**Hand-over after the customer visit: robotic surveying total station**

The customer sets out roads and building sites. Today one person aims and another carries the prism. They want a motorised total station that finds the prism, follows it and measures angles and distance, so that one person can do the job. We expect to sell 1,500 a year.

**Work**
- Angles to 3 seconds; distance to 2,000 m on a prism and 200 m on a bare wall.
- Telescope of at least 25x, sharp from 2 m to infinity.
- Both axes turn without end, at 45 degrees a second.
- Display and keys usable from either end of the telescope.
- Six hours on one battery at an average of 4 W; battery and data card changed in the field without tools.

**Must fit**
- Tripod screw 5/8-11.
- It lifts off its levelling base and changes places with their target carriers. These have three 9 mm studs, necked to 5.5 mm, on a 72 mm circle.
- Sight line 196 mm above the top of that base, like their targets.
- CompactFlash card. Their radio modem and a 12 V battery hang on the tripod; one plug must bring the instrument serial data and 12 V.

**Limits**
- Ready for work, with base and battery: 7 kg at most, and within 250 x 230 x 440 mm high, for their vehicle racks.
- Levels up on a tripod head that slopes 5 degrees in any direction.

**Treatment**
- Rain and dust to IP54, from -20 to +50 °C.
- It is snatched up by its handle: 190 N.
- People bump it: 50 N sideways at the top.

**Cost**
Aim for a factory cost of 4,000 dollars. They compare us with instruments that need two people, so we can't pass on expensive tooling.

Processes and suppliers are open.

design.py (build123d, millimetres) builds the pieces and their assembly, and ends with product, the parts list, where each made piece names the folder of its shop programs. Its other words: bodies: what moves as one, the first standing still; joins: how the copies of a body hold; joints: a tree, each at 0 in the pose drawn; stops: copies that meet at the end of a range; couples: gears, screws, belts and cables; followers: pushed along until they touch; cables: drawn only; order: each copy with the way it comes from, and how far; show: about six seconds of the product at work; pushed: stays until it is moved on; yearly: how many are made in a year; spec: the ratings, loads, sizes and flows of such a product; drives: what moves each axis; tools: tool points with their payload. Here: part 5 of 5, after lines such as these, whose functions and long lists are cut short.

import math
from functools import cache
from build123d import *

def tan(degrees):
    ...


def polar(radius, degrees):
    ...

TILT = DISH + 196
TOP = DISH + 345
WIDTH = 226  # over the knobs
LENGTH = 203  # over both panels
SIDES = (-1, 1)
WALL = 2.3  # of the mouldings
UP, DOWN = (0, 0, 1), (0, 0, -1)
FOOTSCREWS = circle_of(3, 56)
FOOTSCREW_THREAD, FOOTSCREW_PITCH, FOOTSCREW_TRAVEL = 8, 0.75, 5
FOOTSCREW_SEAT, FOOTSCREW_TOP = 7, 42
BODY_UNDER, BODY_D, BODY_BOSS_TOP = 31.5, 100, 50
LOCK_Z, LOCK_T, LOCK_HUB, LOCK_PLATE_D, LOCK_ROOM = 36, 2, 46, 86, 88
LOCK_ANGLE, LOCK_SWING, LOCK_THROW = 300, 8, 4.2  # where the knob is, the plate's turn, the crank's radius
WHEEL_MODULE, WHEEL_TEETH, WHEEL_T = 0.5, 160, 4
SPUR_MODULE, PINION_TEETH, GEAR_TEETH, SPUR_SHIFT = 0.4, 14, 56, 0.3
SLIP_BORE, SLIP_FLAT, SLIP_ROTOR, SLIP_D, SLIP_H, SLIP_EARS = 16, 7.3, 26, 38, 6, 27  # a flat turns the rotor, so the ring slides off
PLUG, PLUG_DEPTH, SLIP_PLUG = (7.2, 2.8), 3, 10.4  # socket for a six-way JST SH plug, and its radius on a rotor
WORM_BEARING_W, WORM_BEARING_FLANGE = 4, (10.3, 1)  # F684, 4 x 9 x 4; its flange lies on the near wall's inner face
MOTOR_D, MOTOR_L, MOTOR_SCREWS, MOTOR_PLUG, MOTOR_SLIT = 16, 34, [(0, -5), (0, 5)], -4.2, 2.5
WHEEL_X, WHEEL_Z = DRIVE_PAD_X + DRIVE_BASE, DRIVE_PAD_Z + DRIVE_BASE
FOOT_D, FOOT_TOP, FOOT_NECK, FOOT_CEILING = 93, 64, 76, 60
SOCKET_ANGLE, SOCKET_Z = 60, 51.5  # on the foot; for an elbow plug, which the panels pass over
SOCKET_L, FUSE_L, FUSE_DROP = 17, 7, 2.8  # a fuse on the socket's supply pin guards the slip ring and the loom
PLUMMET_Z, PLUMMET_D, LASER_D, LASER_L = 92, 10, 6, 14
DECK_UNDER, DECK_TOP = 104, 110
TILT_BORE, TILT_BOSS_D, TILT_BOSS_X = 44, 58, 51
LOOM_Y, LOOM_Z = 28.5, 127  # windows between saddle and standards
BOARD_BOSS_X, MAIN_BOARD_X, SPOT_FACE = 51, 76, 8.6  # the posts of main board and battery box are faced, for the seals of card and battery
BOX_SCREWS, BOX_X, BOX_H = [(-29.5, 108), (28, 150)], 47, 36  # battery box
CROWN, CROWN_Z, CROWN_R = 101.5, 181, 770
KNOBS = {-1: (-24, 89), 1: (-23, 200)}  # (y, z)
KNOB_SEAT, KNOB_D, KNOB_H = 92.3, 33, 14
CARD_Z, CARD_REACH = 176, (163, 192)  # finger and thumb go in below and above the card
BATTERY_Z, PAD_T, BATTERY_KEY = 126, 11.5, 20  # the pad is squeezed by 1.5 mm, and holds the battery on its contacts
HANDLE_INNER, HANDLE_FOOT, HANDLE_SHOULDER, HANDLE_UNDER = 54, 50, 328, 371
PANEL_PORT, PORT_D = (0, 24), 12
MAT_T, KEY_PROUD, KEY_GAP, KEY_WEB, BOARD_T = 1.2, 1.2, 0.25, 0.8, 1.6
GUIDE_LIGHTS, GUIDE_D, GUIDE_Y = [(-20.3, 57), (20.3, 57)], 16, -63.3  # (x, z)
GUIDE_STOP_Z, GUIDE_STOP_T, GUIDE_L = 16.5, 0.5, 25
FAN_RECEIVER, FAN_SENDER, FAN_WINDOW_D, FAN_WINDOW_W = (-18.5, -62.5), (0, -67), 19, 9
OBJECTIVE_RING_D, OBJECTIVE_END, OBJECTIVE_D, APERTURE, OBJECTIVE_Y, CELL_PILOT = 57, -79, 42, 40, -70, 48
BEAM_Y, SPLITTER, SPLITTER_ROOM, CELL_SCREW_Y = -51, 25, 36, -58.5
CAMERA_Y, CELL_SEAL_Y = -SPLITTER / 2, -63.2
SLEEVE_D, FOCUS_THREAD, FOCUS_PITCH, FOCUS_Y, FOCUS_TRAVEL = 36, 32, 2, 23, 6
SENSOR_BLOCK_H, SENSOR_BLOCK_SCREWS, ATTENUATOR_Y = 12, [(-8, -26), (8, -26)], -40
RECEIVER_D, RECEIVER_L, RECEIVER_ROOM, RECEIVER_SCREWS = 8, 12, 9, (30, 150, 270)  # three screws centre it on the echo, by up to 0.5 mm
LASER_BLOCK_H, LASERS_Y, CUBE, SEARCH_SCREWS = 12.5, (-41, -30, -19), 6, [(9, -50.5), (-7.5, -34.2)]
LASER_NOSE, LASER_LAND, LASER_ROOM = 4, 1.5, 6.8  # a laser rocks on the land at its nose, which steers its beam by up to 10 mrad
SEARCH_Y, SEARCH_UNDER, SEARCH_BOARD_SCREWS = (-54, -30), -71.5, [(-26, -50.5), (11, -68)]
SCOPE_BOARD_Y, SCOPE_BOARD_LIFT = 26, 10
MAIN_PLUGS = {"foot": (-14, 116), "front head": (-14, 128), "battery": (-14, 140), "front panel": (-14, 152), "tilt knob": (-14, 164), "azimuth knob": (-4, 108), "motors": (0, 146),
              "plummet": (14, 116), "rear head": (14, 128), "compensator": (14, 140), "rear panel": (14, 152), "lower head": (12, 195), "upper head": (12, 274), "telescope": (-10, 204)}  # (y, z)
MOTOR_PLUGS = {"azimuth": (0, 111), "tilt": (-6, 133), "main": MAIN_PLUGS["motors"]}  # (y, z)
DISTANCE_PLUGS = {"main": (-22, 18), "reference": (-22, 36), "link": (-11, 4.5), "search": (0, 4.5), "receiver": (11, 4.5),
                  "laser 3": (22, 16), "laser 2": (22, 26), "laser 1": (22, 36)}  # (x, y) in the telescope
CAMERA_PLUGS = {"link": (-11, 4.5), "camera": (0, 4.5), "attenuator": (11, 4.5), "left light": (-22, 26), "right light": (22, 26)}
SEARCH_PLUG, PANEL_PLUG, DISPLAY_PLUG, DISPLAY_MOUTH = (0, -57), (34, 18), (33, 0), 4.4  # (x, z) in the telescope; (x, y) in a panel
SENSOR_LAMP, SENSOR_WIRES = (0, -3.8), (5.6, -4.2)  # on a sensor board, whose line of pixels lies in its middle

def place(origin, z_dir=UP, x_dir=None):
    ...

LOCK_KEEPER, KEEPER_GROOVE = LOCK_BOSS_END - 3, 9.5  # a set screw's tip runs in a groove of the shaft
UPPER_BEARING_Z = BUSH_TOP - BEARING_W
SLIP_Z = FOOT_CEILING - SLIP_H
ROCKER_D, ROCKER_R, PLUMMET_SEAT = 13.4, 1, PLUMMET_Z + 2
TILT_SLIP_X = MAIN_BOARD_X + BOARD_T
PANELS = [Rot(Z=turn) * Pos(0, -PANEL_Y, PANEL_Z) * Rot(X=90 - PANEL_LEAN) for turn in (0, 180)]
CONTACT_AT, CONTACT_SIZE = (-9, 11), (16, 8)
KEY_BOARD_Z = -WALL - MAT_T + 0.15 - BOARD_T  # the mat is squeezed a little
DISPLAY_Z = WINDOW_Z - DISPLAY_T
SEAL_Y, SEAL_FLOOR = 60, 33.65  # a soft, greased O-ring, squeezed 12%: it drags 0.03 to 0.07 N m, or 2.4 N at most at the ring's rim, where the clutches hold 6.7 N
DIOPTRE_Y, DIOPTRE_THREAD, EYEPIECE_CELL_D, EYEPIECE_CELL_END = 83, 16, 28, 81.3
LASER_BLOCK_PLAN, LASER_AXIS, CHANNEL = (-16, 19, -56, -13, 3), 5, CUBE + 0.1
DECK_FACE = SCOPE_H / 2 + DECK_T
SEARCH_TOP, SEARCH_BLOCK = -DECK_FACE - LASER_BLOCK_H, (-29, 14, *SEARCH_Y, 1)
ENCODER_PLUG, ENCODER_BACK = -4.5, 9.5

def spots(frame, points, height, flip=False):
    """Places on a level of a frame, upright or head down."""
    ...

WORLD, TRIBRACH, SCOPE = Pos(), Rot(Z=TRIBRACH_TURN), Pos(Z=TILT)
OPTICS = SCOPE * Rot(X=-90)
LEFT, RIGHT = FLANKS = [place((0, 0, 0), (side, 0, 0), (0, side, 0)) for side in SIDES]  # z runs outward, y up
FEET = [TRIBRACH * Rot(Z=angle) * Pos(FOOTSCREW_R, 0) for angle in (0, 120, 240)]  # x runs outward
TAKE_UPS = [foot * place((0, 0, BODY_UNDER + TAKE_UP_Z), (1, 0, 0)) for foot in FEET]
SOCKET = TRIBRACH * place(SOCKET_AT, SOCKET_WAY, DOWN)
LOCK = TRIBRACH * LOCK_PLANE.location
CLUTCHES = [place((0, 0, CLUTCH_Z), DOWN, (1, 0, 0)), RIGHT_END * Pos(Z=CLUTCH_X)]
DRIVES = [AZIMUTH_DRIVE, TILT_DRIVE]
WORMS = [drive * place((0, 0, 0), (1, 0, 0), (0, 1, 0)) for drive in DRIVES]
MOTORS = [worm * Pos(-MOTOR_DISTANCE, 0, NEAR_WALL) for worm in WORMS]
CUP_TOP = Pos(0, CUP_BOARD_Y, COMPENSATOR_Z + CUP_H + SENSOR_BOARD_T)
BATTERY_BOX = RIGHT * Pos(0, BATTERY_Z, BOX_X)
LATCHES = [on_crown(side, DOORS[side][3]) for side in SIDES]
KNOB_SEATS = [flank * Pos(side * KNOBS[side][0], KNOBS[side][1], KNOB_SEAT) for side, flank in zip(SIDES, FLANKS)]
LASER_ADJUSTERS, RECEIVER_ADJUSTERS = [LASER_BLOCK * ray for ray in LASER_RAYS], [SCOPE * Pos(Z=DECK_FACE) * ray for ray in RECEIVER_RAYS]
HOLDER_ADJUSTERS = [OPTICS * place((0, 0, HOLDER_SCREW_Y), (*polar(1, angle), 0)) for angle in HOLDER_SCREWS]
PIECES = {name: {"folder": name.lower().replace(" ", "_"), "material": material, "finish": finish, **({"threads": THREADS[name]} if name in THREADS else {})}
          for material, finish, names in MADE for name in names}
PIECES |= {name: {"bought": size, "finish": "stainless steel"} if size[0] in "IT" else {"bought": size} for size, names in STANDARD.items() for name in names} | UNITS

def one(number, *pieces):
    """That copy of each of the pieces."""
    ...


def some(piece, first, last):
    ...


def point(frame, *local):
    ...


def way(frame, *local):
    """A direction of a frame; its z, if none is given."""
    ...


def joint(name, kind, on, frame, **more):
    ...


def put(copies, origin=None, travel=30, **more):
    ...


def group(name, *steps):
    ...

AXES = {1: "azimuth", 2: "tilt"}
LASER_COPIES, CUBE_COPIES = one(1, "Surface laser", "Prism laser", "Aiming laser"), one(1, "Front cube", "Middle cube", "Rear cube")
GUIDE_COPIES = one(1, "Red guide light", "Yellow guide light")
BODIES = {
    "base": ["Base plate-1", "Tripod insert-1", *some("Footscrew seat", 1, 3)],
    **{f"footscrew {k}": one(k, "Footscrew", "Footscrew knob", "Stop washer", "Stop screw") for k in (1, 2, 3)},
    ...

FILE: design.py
# Locking compound holds the stop screws, studs, azimuth bush, spindle nut, plungers, hub and adjusting screws, focus tube, eyepiece cell and objective lock ring in their threads,
# and the panels' backs are bedded on the frame in a sealant that stays soft; neither is listed
JOINS = [
    *[[*one(k, *pair), "press"] for k in (1, 2, 3) for pair in [("Footscrew knob", "Footscrew")]], *[[nut, "Tribrach body-1", "press"] for nut in some("Footscrew nut", 1, 3)],
    *[[seat, "Base plate-1", "press"] for seat in some("Footscrew seat", 1, 3)], *[[plunger, "Laser block-1", "press"] for plunger in some("Small plunger", 2, 4)],
    *[[*one(k, "Worm gear", "Worm"), "press"] for k in AXES],
    *[[*one(1, *pair), "press"] for pair in [("Crank pin", "Lock shaft"), ("Lock stop pin", "Tribrach body"), ("Lock knob", "Lock shaft"), ("Focus pin", "Focus slide"), ("Small plunger", "Focus slide")]],
    *[[*one(1, *pair), "glue"] for pair in [("Card well", "Left cover"), ("Card gasket", "Card well"), ("Battery gasket", "Right cover"), ("Relay lens", "Telescope body"), ("Foot cover", "Foot"), ("Glass circle", "Azimuth bush"), ("Plummet window", "Foot cover"),
      ("Plummet laser", "Plummet tube"), ("Oil cell", "Compensator cup"), ("Compensator lens", "Compensator cup"), ("Compensator pattern", "Compensator cup"),
      ("Battery contacts", "Battery box"), ("Battery pad", "Battery door"), ("Carrier glass", "Objective lock ring"),
      ("Objective", "Objective cell"), ("Lock keeper screw", "Tribrach body"), ("Fold mirror", "Carrier glass"), ("Beam splitter", "Telescope body"), ("Focus lens", "Focus slide"), ("Focus ring", "Focus sleeve"), ("Erecting prism", "Focus tube"), ("Reticle", "Reticle holder"),
      ("Eyepiece", "Dioptre ring"), ("Aiming camera", "Sensor block"), ("Attenuator motor", "Sensor block"), ("Search lens", "Search block"), ("Search receiver", "Search block"),
      ("Fan laser", "Search block"), ("Search window", "Lower hood"), ("Fan window", "Lower hood"), ("Attenuator wheel", "Attenuator shaft"), ("Card lid seal", "Card lid"), ("Battery door seal", "Battery door")]],
    *[[*one(k, *pair), "glue"] for k in (1, 2) for pair in [("Motor pinion", "Motor shaft"), ("Panel seal", "Panel back"), ("Window seal", "Panel front"), ("Display window", "Window seal"), ("Display", "Display window"),
      ("Guide light lens", "Guide light barrel"), ("Guide light stop", "Guide light barrel"), ("Sight lens", "Sight")]],
    *[[copy, "Laser block-1", "glue"] for copy in [*LASER_COPIES, *CUBE_COPIES, "Fold mirror-2", "Reference receiver-1"]], *[[copy, "Upper hood-1", "glue"] for copy in some("Guide light barrel", 1, 2)],
    *[[lamp, f"Guide light barrel-{k}", "glue"] for k, lamp in enumerate(GUIDE_COPIES, 1)], *[[pad, f"Panel back-{k}", "glue"] for k in (1, 2) for pad in some("Display pad", 4 * k - 3, 4 * k)],
    ["Glass circle-2", "Axis hub-1", "glue"],
    *[[f"Bearing inner ring-{k}", shaft, "press"] for k, shaft in enumerate(one(1, "Spindle", "Spindle", "Circle trunnion", "Drive trunnion"), 1)],
    ["Socket fuse-1", "Socket-1", "solder"], ["Search receiver-1", "Search board-1", "solder"], ["Card socket-1", "Main board-1", "solder"], ["Shield-1", "Distance board-1", "solder"], ["Handle half-1", "Handle half-2", "weld"],
]

FOCUS_TURNS = 360 * FOCUS_TRAVEL / FOCUS_PITCH
FOOTSCREW_TURNS = 360 * FOOTSCREW_TRAVEL / FOOTSCREW_PITCH

JOINTS = [
    joint("azimuth", "hinge", "level", Pos(Z=UPPER_BEARING_Z)), joint("tilt", "hinge", "azimuth", place((0, 0, TILT), (1, 0, 0))),
    *[joint(f"{axis} worm", "hinge", "azimuth", WORMS[k - 1]) for k, axis in AXES.items()], *[joint(f"{axis} rotor", "hinge", "azimuth", MOTORS[k - 1]) for k, axis in AXES.items()],
    *[joint(f"{axis} knob", "hinge", "azimuth", KNOB_SEATS[k - 1]) for k, axis in AXES.items()],
    *[joint(f"footscrew {k}", "hinge", "base", at, **({"range": [-FOOTSCREW_TURNS, FOOTSCREW_TURNS]} if k == 1 else {})) for k, at in enumerate(spots(TRIBRACH, FOOTSCREWS, FOOTSCREW_SEAT), 1)],
    joint("level", "slide", "base", Pos(Z=BODY_UNDER), range=[-FOOTSCREW_TRAVEL, FOOTSCREW_TRAVEL]),
    joint("lock", "hinge", "level", LOCK * Pos(Z=LOCK_KEEPER), range=[0, 90]),
    joint("lock plate", "hinge", "level", Pos(Z=LOCK_Z), range=[-LOCK_SWING - 3, 0.3], holds_by=one(1, "Lock spring", "Lock plate")),
    joint("focus", "hinge", "tilt", OPTICS * Pos(Z=SEAL_Y), range=[-FOCUS_TURNS, FOCUS_TURNS], holds_by=one(1, "Focus seal", "Telescope body")),
    joint("focus lens", "slide", "tilt", OPTICS * Pos(Z=FOCUS_Y), range=[-FOCUS_TRAVEL, FOCUS_TRAVEL]),
    joint("dioptre", "screw", "tilt", OPTICS * Pos(Z=DIOPTRE_Y), pitch=0.75, range=[0, 3600], comes_out=True),  # the first turn sets the eye's dioptres, against damping grease
    joint("attenuator", "hinge", "tilt", SCOPE * Pos(0, ATTENUATOR_Y, DECK_FACE)),
    joint("card lid", "slide", "azimuth", LATCHES[0], range=[0, 60], comes_out=True, after={"card latch": 90}), joint("card latch", "hinge", "card lid", LATCHES[0], holds_by=one(1, "Latch seal", "Card lid")),
    joint("card", "slide", "azimuth", LEFT * Pos(0, CARD_Z, MAIN_BOARD_X), range=[0, 45], comes_out=True, after={"card lid": 60}),  # the socket's 50 pins, which grip it, are not drawn
    joint("battery door", "slide", "azimuth", RIGHT * Pos(0, BATTERY_Z, CROWN), range=[0, 80], comes_out=True, after={"battery latch": 90}),
    joint("battery latch", "hinge", "battery door", LATCHES[1], holds_by=["Latch seal-2", "Battery door-1"]),
    joint("battery", "slide", "azimuth", BATTERY_BOX, range=[0, 55], comes_out=True, after={"battery door": 80}),
]
COUPLES = [
    *[{"follows": f"{axis} worm", "drive": axis, "ratio": sense * WHEEL_TEETH, "between": one(k, "Worm", "Worm wheel")} for (k, axis), sense in zip(AXES.items(), (1, -1))],
    *[{"follows": f"{axis} rotor", "drive": f"{axis} worm", "ratio": -GEAR_TEETH / PINION_TEETH, "between": one(k, "Motor pinion", "Worm gear")} for k, axis in AXES.items()],
    # Each footscrew turns alone and tilts the tribrach, by up to 6.8 degrees; here all three lift it together
    {"follows": "level", "drive": "footscrew 1", "ratio": -FOOTSCREW_PITCH / 360, "between": one(1, "Footscrew nut", "Footscrew")},
    *[{"follows": f"footscrew {k}", "drive": "level", "ratio": -360 / FOOTSCREW_PITCH, "between": one(k, "Footscrew", "Footscrew nut")} for k in (2, 3)],
    {"follows": "focus lens", "drive": "focus", "ratio": -FOCUS_PITCH / 360, "between": one(1, "Focus nut", "Focus sleeve")},
]


def cable(body, route, d=1.5, frame=WORLD, finish="grey plastic"):
    """A loom along straight runs, with bends of just over three diameters' radius."""
    route = [(frame * Pos(corner)).position for corner in route]
    runs = [(b - a).normalized() for a, b in zip(route, route[1:])]
    through = [(route[0], runs[0])]
    for corner, before, after in zip(route[1:], runs, runs[1:]):
        reach = max(3.1 * d * tan(before.get_angle(after) / 2), 1)
        through += [(corner - before * reach, before), (corner + after * reach, after)]
    through.append((route[-1], runs[-1]))
    return {"d": d, "finish": finish, "through": [[body, [round(c, 2) for c in at], [round(c, 3) for c in heading]] for at, heading in through]}


def pair(body, route, apart, d=0.8, frame=WORLD):
    """A red and a black lead side by side."""
    return [cable(body, [Vector(corner) + Vector(apart) * side / 2 for corner in route], d, frame, f"{colour} plastic") for side, colour in zip(SIDES, ("red", "black"))]


def to_main(plug, lane, x):
    """Along a lane (y, z) past the edge of the main board, and back from that x onto a plug."""
    return [(x, *lane), (x, *MAIN_PLUGS[plug]), (-MAIN_BOARD_X - BOARD_T, *MAIN_PLUGS[plug])]


def onto(plug, side, height):
    """Down from that height onto a plug of the telescope's upper or lower board."""
    return [(*plug, side * height), (*plug, side * (DECK_FACE + SCOPE_BOARD_LIFT + BOARD_T))]


def panel_route(panel):
    """From a key board out through the panel's back."""
    return [point(panel, *corner) for corner in [(*PANEL_PLUG, KEY_BOARD_Z), (*PANEL_PLUG, DISPLAY_Z - 1.5), (*PANEL_PORT, DISPLAY_Z - 1.5), (*PANEL_PORT, -23)]]


INNER, OUTER, LOW, HIGH = LOOM_Y - 1, LOOM_Y + 2.5, LOOM_Z - 4, LOOM_Z + 4  # lanes in the loom windows
NEAR, FAR = -85, -87.5  # where the looms turn over the main board
MOTOR_FACE, RING_FACE, KNOB_PLUG_X = -BOARD_BOSS_X - BOARD_T, -TILT_SLIP_X - SLIP_H, KNOB_SEAT - WALL - ENCODER_BACK + PLUG_DEPTH
AZIMUTH_MOTOR, TILT_MOTOR = [point(motor, MOTOR_PLUG, 0, PLUG_DEPTH - MOTOR_L) for motor in MOTORS]
AZIMUTH_KNOB, TILT_KNOB = [(y, z + ENCODER_PLUG) for y, z in KNOBS.values()]
CUP_WIRES, BEAM_Z = point(CUP_TOP * Rot(X=180), *SENSOR_WIRES, -0.8), SEARCH_TOP + LASER_AXIS
# Rails. Battery 7.4 V through its fuse (2 A), or 12 V through the fuse at the socket (1.5 A) and two ways of slip ring and plug, feed VBAT, each by a diode:
#   0.55 A as a rule; at most 1.9 A from the battery, 1.1 A from the socket.
#   VBAT -> motor board: two DRV8231A bridges, 0.65 A each, to the azimuth and the tilt motor; each motor's encoder comes back in the same loom.
#   +5V, 1 A, from the main board's converter -> slip ring -> distance board (three lasers, distance and reference receiver), search board (fan laser, receiver),
#     camera board (camera, attenuator, guide lights).
#   +3V3, 0.5 A -> controller, card, four reading heads, compensator, plummet, both knob encoders, both key boards and their displays.
# Either panel's on/off key sets a latch that enables both converters, and the controller holds it. Off, both rails are dead, the bridges sleep, and 30 uA flow.
# There is no brake, fan or stop button: the worms lock themselves.
# The looms that cross the saddle are laid before its cover goes on, and wait in the standards with their plugs. The telescope's loom is plugged in under the lower hood,
#   and its other plug passes trunnion, bearing and hub to the slip ring's socket. The main board's plugs face the left cover.
# The attenuator's lead ends in a four-way JST GH plug; the telescope's other plugs are JST SH, so it can't be swapped with a supply
# The looms' plugs and ties, and the spare length that lets a cover be lifted and unplugged, are not drawn
CABLES = [
    cable("level", [(*polar(r, SOCKET_ANGLE), z) for r, z in ((FOOT_D / 2 - SOCKET_L, SOCKET_Z), (23, SOCKET_Z), (17, SLIP_Z - 0.9))], 1.8, TRIBRACH),
    cable("level", [(*polar(r, SOCKET_ANGLE), z) for r, z in ((FOOT_D / 2 - SOCKET_L - FUSE_L, SOCKET_Z - FUSE_DROP), (14.5, SOCKET_Z - FUSE_DROP), (14.5, SLIP_Z))], 1, TRIBRACH, "red plastic"),
    cable("azimuth", [(0, SLIP_PLUG, SLIP_Z + PLUG_DEPTH), (0, SLIP_PLUG, 48), (-5, 0, 48), (-5, 0, 115), (-32.5, -8, 115), (-30, -INNER, LOW), *to_main("foot", (-INNER, LOW), NEAR)], 1.8),
    *pair("azimuth", [(0, 0, PLUMMET_SEAT + LASER_L), (0, 0, 115), (-32.5, 8, 115), (-30, INNER, LOW), *to_main("plummet", (INNER, LOW), NEAR)], (0.7, 0.9, 0.7)),
    *pair("azimuth", [(BOX_X - 1.8, CONTACT_AT[0] - CONTACT_SIZE[0] / 2 + PLUG_DEPTH, BATTERY_Z + CONTACT_AT[1]), (BOX_X - 1.8, -22, BATTERY_Z + CONTACT_AT[1]), (BOX_X - 1.8, -INNER, HIGH),
                      *to_main("battery", (-INNER, HIGH), NEAR)], (0, 0, 1.4), 1.3),
    cable("azimuth", [CUP_WIRES, (-12.5, 14.5, CUP_WIRES[2]), (-12.5, INNER, HIGH), *to_main("compensator", (INNER, HIGH), NEAR)]),
    *[cable("azimuth", [(0, side * 32, DECK_UNDER), (0, side * 32, LOW), *to_main(plug, (side * OUTER, LOW), FAR)]) for side, plug in ((-1, "front head"), (1, "rear head"))],
    *[cable("azimuth", [*panel_route(panel), (-5, side * OUTER, LOOM_Z), *to_main(plug, (side * OUTER, LOOM_Z), FAR)], 1.6) for side, panel, plug in zip(SIDES, PANELS, ("front panel", "rear panel"))],
    *[cable("azimuth", [(16, 0, DISPLAY_Z - 0.2), (24, 0, DISPLAY_Z - 0.2), (26, 0, KEY_BOARD_Z - 0.6), (DISPLAY_PLUG[0] - DISPLAY_MOUTH + 2, 0, KEY_BOARD_Z - 0.6)], 0.3, panel, "#c88a30 plastic") for panel in PANELS],
    cable("azimuth", [(0.8 - TILT_BOSS_X, 6, TILT + 33), (-48, 6, TILT + 46.5), *to_main("upper head", (6, TILT + 46.5), NEAR)]),
    cable("azimuth", [(0.8 - TILT_BOSS_X, 6, TILT - 33), (-48, 6, TILT - 44), (-48, OUTER, TILT - 44), *to_main("lower head", (OUTER, TILT - 44), NEAR)]),
    cable("azimuth", [(-KNOB_PLUG_X, *AZIMUTH_KNOB), (-75, *AZIMUTH_KNOB), (-75, -10, 96), *to_main("azimuth knob", (-10, 96), NEAR)]),
    cable("azimuth", [(KNOB_PLUG_X, *TILT_KNOB), (73, -26, TILT_KNOB[1]), (73, -26.5, 160), (68, -OUTER, HIGH), *to_main("tilt knob", (-OUTER, HIGH), FAR + 3.5)]),
    cable("azimuth", [(MOTOR_FACE, *MOTOR_PLUGS["main"]), (-62, *MOTOR_PLUGS["main"]), (-62, INNER, LOOM_Z), *to_main("motors", (INNER, LOOM_Z), FAR - 2)], 2.5),
    cable("azimuth", [AZIMUTH_MOTOR, (AZIMUTH_MOTOR[0], 25, WHEEL_Z), (-63, 25, 100), (-63, *MOTOR_PLUGS["azimuth"]), (MOTOR_FACE, *MOTOR_PLUGS["azimuth"])], 1.8),
    cable("azimuth", [TILT_MOTOR, (WHEEL_X, -26.5, TILT_MOTOR[2]), (WHEEL_X, -INNER, LOOM_Z), (-62, -INNER, LOOM_Z), (-62, *MOTOR_PLUGS["tilt"]), (MOTOR_FACE, *MOTOR_PLUGS["tilt"])], 1.8),
    cable("azimuth", [(-TILT_SLIP_X, *MAIN_PLUGS["telescope"]), (-86, *MAIN_PLUGS["telescope"]), (-81, -9, TILT - 16.7)], 1.8),
    cable("tilt", [(RING_FACE + PLUG_DEPTH, 0, SLIP_PLUG), (RING_FACE - 6.5, 0, SLIP_PLUG), (RING_FACE - 6.5, -2.5, -1.5), (-24.3, -2.5, -1.5), (-24.3, -2.5, -56), *onto(DISTANCE_PLUGS["main"], -1, 56)], 1.8, SCOPE),
    cable("tilt", [*onto(DISTANCE_PLUGS["link"], -1, 53)[::-1], (-24.3, -5.5, -53), (-24.3, -5.5, 53), *onto(CAMERA_PLUGS["link"], 1, 53)], frame=SCOPE),
    cable("tilt", [(0, BEAM_Y, DECK_FACE + RECEIVER_L), (0, BEAM_Y, 60), (-24.3, -8, 60), (-24.3, -8, -60), *onto(DISTANCE_PLUGS["receiver"], -1, 60)], frame=SCOPE),
    cable("tilt", [(LASER_BLOCK_PLAN[0], LASERS_Y[0], BEAM_Z), (-21, LASERS_Y[0], BEAM_Z), (-21, -16, BEAM_Z), (-21, -16, -63), *onto(DISTANCE_PLUGS["reference"], -1, 63)], frame=SCOPE),
    cable("tilt", [(SEARCH_PLUG[0], SEARCH_Y[1] + BOARD_T, SEARCH_PLUG[1]), *onto(DISTANCE_PLUGS["search"], -1, -SEARCH_PLUG[1])], frame=SCOPE),
    *pair("tilt", [(FAN_SENDER[0], y, FAN_SENDER[1]) for y in (SEARCH_Y[0] + LASER_L, SEARCH_Y[1])], (2.5, 0, 0), frame=SCOPE),
    *[cable("tilt", [(LASER_NOSE + LASER_L, y, BEAM_Z), (24, y, BEAM_Z), (24, y, 3 * k - 62), *onto(DISTANCE_PLUGS[f"laser {k}"], -1, 62 - 3 * k)], frame=SCOPE) for k, y in enumerate(LASERS_Y, 1)],
    *[cable("tilt", [(0, y, DECK_FACE + SENSOR_BLOCK_H), (0, y, z), *onto(CAMERA_PLUGS[plug], 1, z)], frame=SCOPE) for plug, y, z in (("camera", CAMERA_Y, 53), ("attenuator", ATTENUATOR_Y, 56))],
    *[lead for plug, (x, z) in zip(("left light", "right light"), GUIDE_LIGHTS) for lead in pair("tilt", [(x, GUIDE_Y + GUIDE_L + 5, z), *onto(CAMERA_PLUGS[plug], 1, z)], (2.5, 0, 0), frame=SCOPE)],
]

WEST, EAST, SOUTH, NORTH = (-1, 0, 0), (1, 0, 0), (0, -1, 0), (0, 1, 0)


def from_each(piece, frames, travel=12):
    """Each copy along the z of its own frame."""
    return [put(f"{piece}-{k}", way(frame), travel) for k, frame in enumerate(frames, 1)]


def drive_steps(k):
    drive = DRIVES[k - 1]
    ahead, behind, outside = way(drive, 1, 0, 0), way(drive, -1, 0, 0), way(drive, 0, -1, 0)
    return group(f"{AXES[k]} drive", put(f"Drive block-{k}"), put(one(k, "Worm bearing inner ring", "Worm bearing outer ring"), path=[way(drive, -WORM_BEARING_W, 0, 0), way(drive, 0, 0, 20)]),
                 put(f"Worm-{k}", behind, 60), put(f"Worm bush-{k}", behind),
                 put(one(k, "Motor", "Motor shaft"), path=[way(drive, -1.7, 0, 0), way(drive, 0, -30, 0)]), put(some("Motor screw", 2 * k - 1, 2 * k), ahead), put(f"Motor pinion-{k}", ahead),
                 put(f"Worm gear-{k}", ahead),  # pressed on against the worm's far end, which is still open
                 put(f"Plunger plate-{k}", behind), put(some("Plunger plate screw", 2 * k - 1, 2 * k), behind),
                 put(one(k, "Worm plunger", "Worm plunger ball"), behind), put(one(k, "Mesh plunger", "Mesh plunger ball"), outside))


def clutch_steps(k):
    return [*[put(copy, way(CLUTCHES[k - 1]), 40) for copy in one(k, "Worm wheel", "Running ring", "Clutch spring", "Adjusting ring")], put(f"Ring set screw-{k}", way(CLUTCHES[k - 1], 1, 0, 0))]


def head_steps(first, origin):
    return [put(some("Sensor board", first, first + 1), origin, 60), put(some("Reading head", first, first + 1), origin, 60), put(some("Reading head screw", 2 * first - 1, 2 * first + 2), origin, 60)]


def bearing(k):
    return one(k, "Bearing inner ring", "Bearing outer ring")


def panel_steps(k):
    out, behind = way(PANELS[k - 1]), way(PANELS[k - 1], 0, 0, -1)
    return [group(f"panel {k}", put(f"Panel back-{k}"), put(f"Panel grommet-{k}", out, 10), put(f"Panel seal-{k}", out), put(some("Display pad", 4 * k - 3, 4 * k), out)),
            put(f"@panel {k}", out), put(some("Panel mounting screw", 4 * k - 3, 4 * k), out),
            group(f"bezel {k}", put(f"Panel front-{k}"), *[put(copy, behind) for copy in one(k, "Window seal", "Display window", "Display", "Key mat", "Key board")]), put(f"@bezel {k}", out),
            *[put(some(piece, 6 * k - 5, 6 * k), out) for piece in ("Panel washer", "Panel screw")]]


def cover_steps(k, cover, door, bar, foam, lining):
    out, behind, latch_out, latch_in = [way(frame, 0, 0, sense) for frame in (FLANKS[k - 1], LATCHES[k - 1]) for sense in (1, -1)]
    return [put(f"Cover gasket-{k}", out, 40), group(f"door {k}", put(f"Latch knob-{k}"), *[put(copy, latch_in) for copy in (f"Latch seal-{k}", door, *foam)]),
            group(f"cover {k}", put(cover), put(one(k, "Knob encoder", "Knob encoder shaft"), behind, 45), put(f"Knob encoder nut-{k}", out), put(f"Drive knob-{k}", out), put(f"Knob set screw-{k}", UP, 12), put(f"@door {k}", out),
                  *[put(copy, latch_in) for copy in (bar, *one(k, "Latch washer", "Latch screw"))], *[put(copy, behind) for copy in lining]),
            put(f"@cover {k}", out, 50), *[put(some(piece, 3 * k - 2, 3 * k), out, 45) for piece in ("Cover washer", "Cover screw")], put(f"Cover tab screw-{k}", out, 45)]


ORDER = [
    put("Base plate-1"), put("Tripod insert-1", UP), put(some("Footscrew seat", 1, 3), UP),
    group("footscrews", put("Spring plate-1"), *[step for k, foot in enumerate(FEET, 1) for step in (put(f"Footscrew-{k}", way(foot, 1, 0, 0)), put(f"Footscrew knob-{k}", UP, 35))]),
    put("@footscrews", UP), put(some("Spring plate screw", 1, 3), UP),
    group("socket", put("Socket-1"), put("Socket fuse-1", way(SOCKET, 0, 0, -1))),
    group("foot", put("Foot-1"), put("@socket", way(SOCKET)), put(some("Foot stud", 1, 3), DOWN)),
    group("spindle", put("Spindle-1"), put(bearing(2), DOWN, 45), put("Bearing spacer-1", DOWN, 45)),
    group("plummet", put("Plummet tube-1"), put("Plummet laser-1", UP)), group("foot cover", put("Foot cover-1"), put("Plummet window-1", UP)),
    group("azimuth axis", put("Azimuth bush-1"), *clutch_steps(1), put("@foot", DOWN, 35), put("Glass circle-1", UP), put("@spindle", UP, 60), put("Preload spring-1", DOWN, 40), put(bearing(1), DOWN, 40),
          put("Spindle nut-1", DOWN), put(one(1, "Slip ring stator", "Slip ring rotor"), DOWN), put(some("Foot slip ring screw", 1, 2), DOWN), put("@foot cover", DOWN)),
    group("lock", put("Lock shaft-1"), put("Crank pin-1", way(LOCK, 0, 0, -1)), put("Lock knob-1", way(LOCK))),
    group("tribrach", put("Tribrach body-1"), put(some("Footscrew nut", 1, 3), DOWN), put("Circular vial-1", UP), put(some("Vial screw", 1, 3), DOWN), put("@azimuth axis", UP), put("Lock spring-1", DOWN),
          put("Lock plate-1", DOWN, turn={"at": [0, 0, LOCK_Z], "axis": list(UP), "angle": -LOCK_SWING}), put("Lock cover-1", DOWN), put(some("Lock cover screw", 1, 3), DOWN), put("Lock stop pin-1", way(LOCK)), put("@lock", way(LOCK)), put("Lock keeper screw-1", DOWN)),
    put("@tribrach", UP), put(some("Stop washer", 1, 3), UP, 12), put(some("Stop screw", 1, 3), UP, 14), *from_each("Take-up screw", TAKE_UPS),
    group("frame", put("Frame-1"), *head_steps(1, DOWN), put("Circle shroud-1", DOWN, 60), put(some("Shroud screw", 1, 3), DOWN, 60)),
    put("@frame", UP, 60), put(some("Spindle screw", 1, 4), UP, 45), put("@plummet", UP, 50), put(some("Plummet screw", 1, 3), UP),
    drive_steps(1), put("@azimuth drive", WEST, 50), put(some("Ledge screw", 1, 2), WEST),
    group("compensator", put("Compensator cup-1"), put("Oil cell-1", DOWN), put("Compensator lens-1", UP), put("Compensator pattern-1", UP), put("Sensor board-5", UP), put(some("Compensator board screw", 1, 2), UP)),
    put("@compensator", UP), put(some("Compensator screw", 1, 3), UP),
    group("saddle", put("Saddle vial-1"), put("Vial cushion-1", UP), put("Saddle cover-1", UP), put(some("Saddle vial washer", 1, 3), UP), put(some("Saddle vial screw", 1, 3), UP)),
    put("Saddle gasket-1", UP, 190), put("@saddle", UP, 190), put(some("Saddle washer", 1, 4), UP), put(some("Saddle screw", 1, 4), UP),

    group("objective", put("Objective cell-1"), put("Objective seal-1", NORTH, in_place="opened"), *[put(copy, NORTH) for copy in one(1, "Objective", "Objective lock ring", "Carrier glass", "Fold mirror")]),
    group("focus slide", put("Focus slide-1"), put("Focus lens-1", NORTH), put(one(1, "Small plunger", "Small plunger ball"), WEST)),
    group("focus", put("Focus tube-1"), put("@focus slide", SOUTH, 40), put("Focus nut-1", NORTH, 65), put("Focus pin-1", EAST), put("Erecting prism-1", NORTH, 40), put("Focus sleeve-1", NORTH, 70),
          put("Focus seal-1", NORTH, in_place="opened")),
    group("eyepiece", put("Dioptre ring-1"), put("Eyepiece-1", SOUTH), put("Reticle holder-1", SOUTH), put("Reticle-1", SOUTH)),
    group("upper deck", put("Optics deck-1"), put("Sensor block-1", UP), put(some("Sensor block screw", 1, 2), UP), put(one(1, "Distance receiver", "Aiming camera"), UP), *from_each("Receiver screw", RECEIVER_ADJUSTERS, 20),
          put(one(1, "Attenuator motor", "Attenuator shaft"), DOWN), put("Attenuator wheel-1", DOWN), put(some("Telescope board standoff", 1, 4), UP), put("Camera board-1", UP), put(some("Telescope board screw", 1, 4), UP)),
    group("lasers", put("Laser block-1"), put([*CUBE_COPIES, "Fold mirror-2"], UP), put("Reference receiver-1", WEST), put(LASER_COPIES, EAST), *from_each("Laser screw", LASER_ADJUSTERS),
          *[put(one(k, "Small plunger", "Small plunger ball"), UP) for k in (2, 3, 4)]),
    group("search", put("Search block-1"), put(one(1, "Search lens", "Fan laser"), SOUTH), put("Search receiver-1", NORTH), put("Search board-1", NORTH), put(some("Search board screw", 1, 2), NORTH)),
    group("lower deck", put("Optics deck-2"), put(some("Telescope board standoff", 5, 8), DOWN), put("Distance board-1", DOWN), put("Shield-1", DOWN), put(some("Telescope board screw", 5, 8), DOWN)),
    group("upper hood", put("Upper hood-1"), put(some("Guide light barrel", 1, 2), SOUTH), put(some("Guide light stop", 1, 2), SOUTH), put(some("Guide light lens", 1, 2), SOUTH), put(GUIDE_COPIES, NORTH, 12),
          put("Sight-1", UP), put("Sight lens-1", NORTH, 40), put(some("Sight screw", 1, 2), UP)),
    group("lower hood", put("Lower hood-1"), put(one(1, "Search window", "Fan window"), SOUTH), put("Sight-2", DOWN), put("Sight lens-2", NORTH, 40), put(some("Sight screw", 3, 4), DOWN)),
    group("telescope", put("Telescope body-1"), put("Beam splitter-1", SOUTH, 70), put("Relay lens-1", UP), put("@objective", SOUTH), put("Cell set screw-1", UP), put("Cell set screw-2", DOWN), put("@focus", NORTH, 70),
          put("Focus ring-1", NORTH), put("Eyepiece cell-1", NORTH), put("@eyepiece", NORTH), *from_each("Reticle screw", HOLDER_ADJUSTERS, 20),
          put("@upper deck", UP), put(some("Deck screw", 1, 4), UP), put("@lower deck", DOWN), put(some("Deck screw", 5, 8), DOWN),
          put("@lasers", DOWN), put("@search", DOWN), put(some("Search block screw", 1, 2), DOWN, 45),
          put(some("Short hood standoff", 1, 4), UP), put([*some("Short hood standoff", 5, 6), *some("Long hood standoff", 1, 2)], DOWN), put("Hood gasket-1", UP, 45), put("Hood gasket-2", DOWN, 55),
          put("@upper hood", UP, 60), put(some("Hood washer", 1, 4), UP), put(some("Hood screw", 1, 4), UP),
          put("@lower hood", DOWN, 60), put(some("Hood washer", 5, 8), DOWN), put(some("Hood screw", 5, 8), DOWN)),
    group("left trunnion", put("Circle trunnion-1"), put("Trunnion seal-1", EAST, in_place="opened")), group("right trunnion", put("Drive trunnion-1"), put("Trunnion seal-2", WEST, in_place="opened")),
    put("@telescope", UP, 190), put("@left trunnion", WEST, 50), put("@right trunnion", EAST, 50), put(some("Trunnion screw", 1, 4), WEST, 45), put(some("Trunnion screw", 5, 8), EAST, 45),
    put(bearing(3), WEST, 45), put("Preload spring-2", WEST, 45), put("Bearing housing-1", WEST, 45), put(some("Housing screw", 1, 4), WEST),
    put(bearing(4), EAST, 45), put("Bearing housing-2", EAST, 45), put(some("Housing screw", 5, 8), EAST), *head_steps(3, WEST),
    group("tilt circle", put("Axis hub-1"), put("Glass circle-2", WEST)), put("@tilt circle", WEST, 35), put("Hub set screw-1", SOUTH, 45),
    group("tilt wheel", put("Axis hub-2"), *clutch_steps(2)), put("@tilt wheel", EAST), put("Hub set screw-2", NORTH, 45),
    drive_steps(2), put("@tilt drive", path=[[0, 0, -6], [45, 0, 0]]), put(some("Drive screw", 1, 2), EAST),
    put("Motor board-1", WEST), put(some("Motor board screw", 1, 4), WEST), put(some("Main board standoff", 1, 6), WEST),
    group("main board", put("Main board-1"), put("Card socket-1", WEST), put("Memory card-1", WEST, 40), put(one(2, "Slip ring stator", "Slip ring rotor"), WEST), put(some("Tilt slip ring screw", 1, 2), EAST)),
    put("@main board", WEST, 40), put(some("Main board screw", 1, 6), WEST),
    group("battery box", put("Battery box-1"), put("Battery contacts-1", WEST)), put("@battery box", EAST), put(some("Battery box screw", 1, 2), EAST),
    put("Battery-1", EAST, 45), *panel_steps(1), *panel_steps(2),
    *cover_steps(1, *one(1, "Left cover", "Card lid", "Short latch bar"), one(1, "Card lid seal"), one(1, "Card well", "Card gasket")),
    *cover_steps(2, *one(1, "Right cover", "Battery door", "Long latch bar"), one(1, "Battery door seal", "Battery pad"), one(1, "Battery gasket")),
    group("handle", put("Handle half-1"), put("Handle half-2", NORTH)), put("@handle", UP), put(some("Handle bolt", 1, 2), SOUTH, 45), put(some("Handle nut", 1, 2), NORTH),
]

product = {
    "name": "Robotic total station",
    "yearly": 1500,
    "pieces": PIECES, "bodies": BODIES, "joins": JOINS, "joints": JOINTS, "couples": COUPLES, "cables": CABLES, "order": ORDER,
    "stops": [{"joint": "level", "at": -FOOTSCREW_TRAVEL, "between": one(1, "Footscrew nut", "Footscrew")}, {"joint": "level", "at": FOOTSCREW_TRAVEL, "between": one(1, "Footscrew nut", "Stop washer")},
              *[{"joint": "lock", "at": angle, "between": one(1, "Lock knob", "Lock stop pin")} for angle in (0, 90)],
              *[{"joint": "focus", "at": side * FOCUS_TURNS, "between": one(1, "Focus pin", "Focus tube")} for side in SIDES]],
    "followers": [{"joint": "lock plate", "between": one(1, "Lock plate", "Crank pin"), "pushed": True}],
    # The worm gets 5.4 mN m x 4 x 0.9 = 19.4; sprung mesh and far journal take 68 x mu of it, the ball bearing and the plunger's tip 0.5.
    # The clutches slip at 0.48 N m, so a hand can swing either axis past its worm; here wheel and hub are one body
    "drives": [*[{"joint": axis, "by": one(k, "Motor", "Motor shaft"), "rated": 0.35, "peak": 0.41, "speed": 45, "brake": False} for k, axis in AXES.items()],
               {"joint": "attenuator", "by": one(1, "Attenuator motor", "Attenuator shaft"), "rated": 0.0002, "peak": 0.0003, "speed": 1800, "brake": False}],
    "tools": [{"on": "Objective cell-1", "at": [0, OBJECTIVE_END, TILT], "payload_kg": 0}],
    "show": [{"move": {"azimuth": -60, "tilt": -25}, "seconds": 1.4}, {"move": {"focus": 360}, "light": True, "seconds": 0.6}, {"move": {"azimuth": 45, "tilt": 20}, "seconds": 2.3},
             {"move": {"azimuth": 180, "tilt": 180}, "seconds": 3.6}],
    "spec": {"grams": 6200, "size": [WIDTH, LENGTH, TOP], "volts": 7.4, "watts": 4, "run_hours": 6, "ip": 54,  # 5.2 kg, with a battery of 0.2 and a tribrach of 0.8
             "loads": [{"on": "Handle half-1", "newtons": 190, "way": list(UP), "at": [0, -4, HANDLE_UNDER]}]},  # snatched up: three times its weight
}
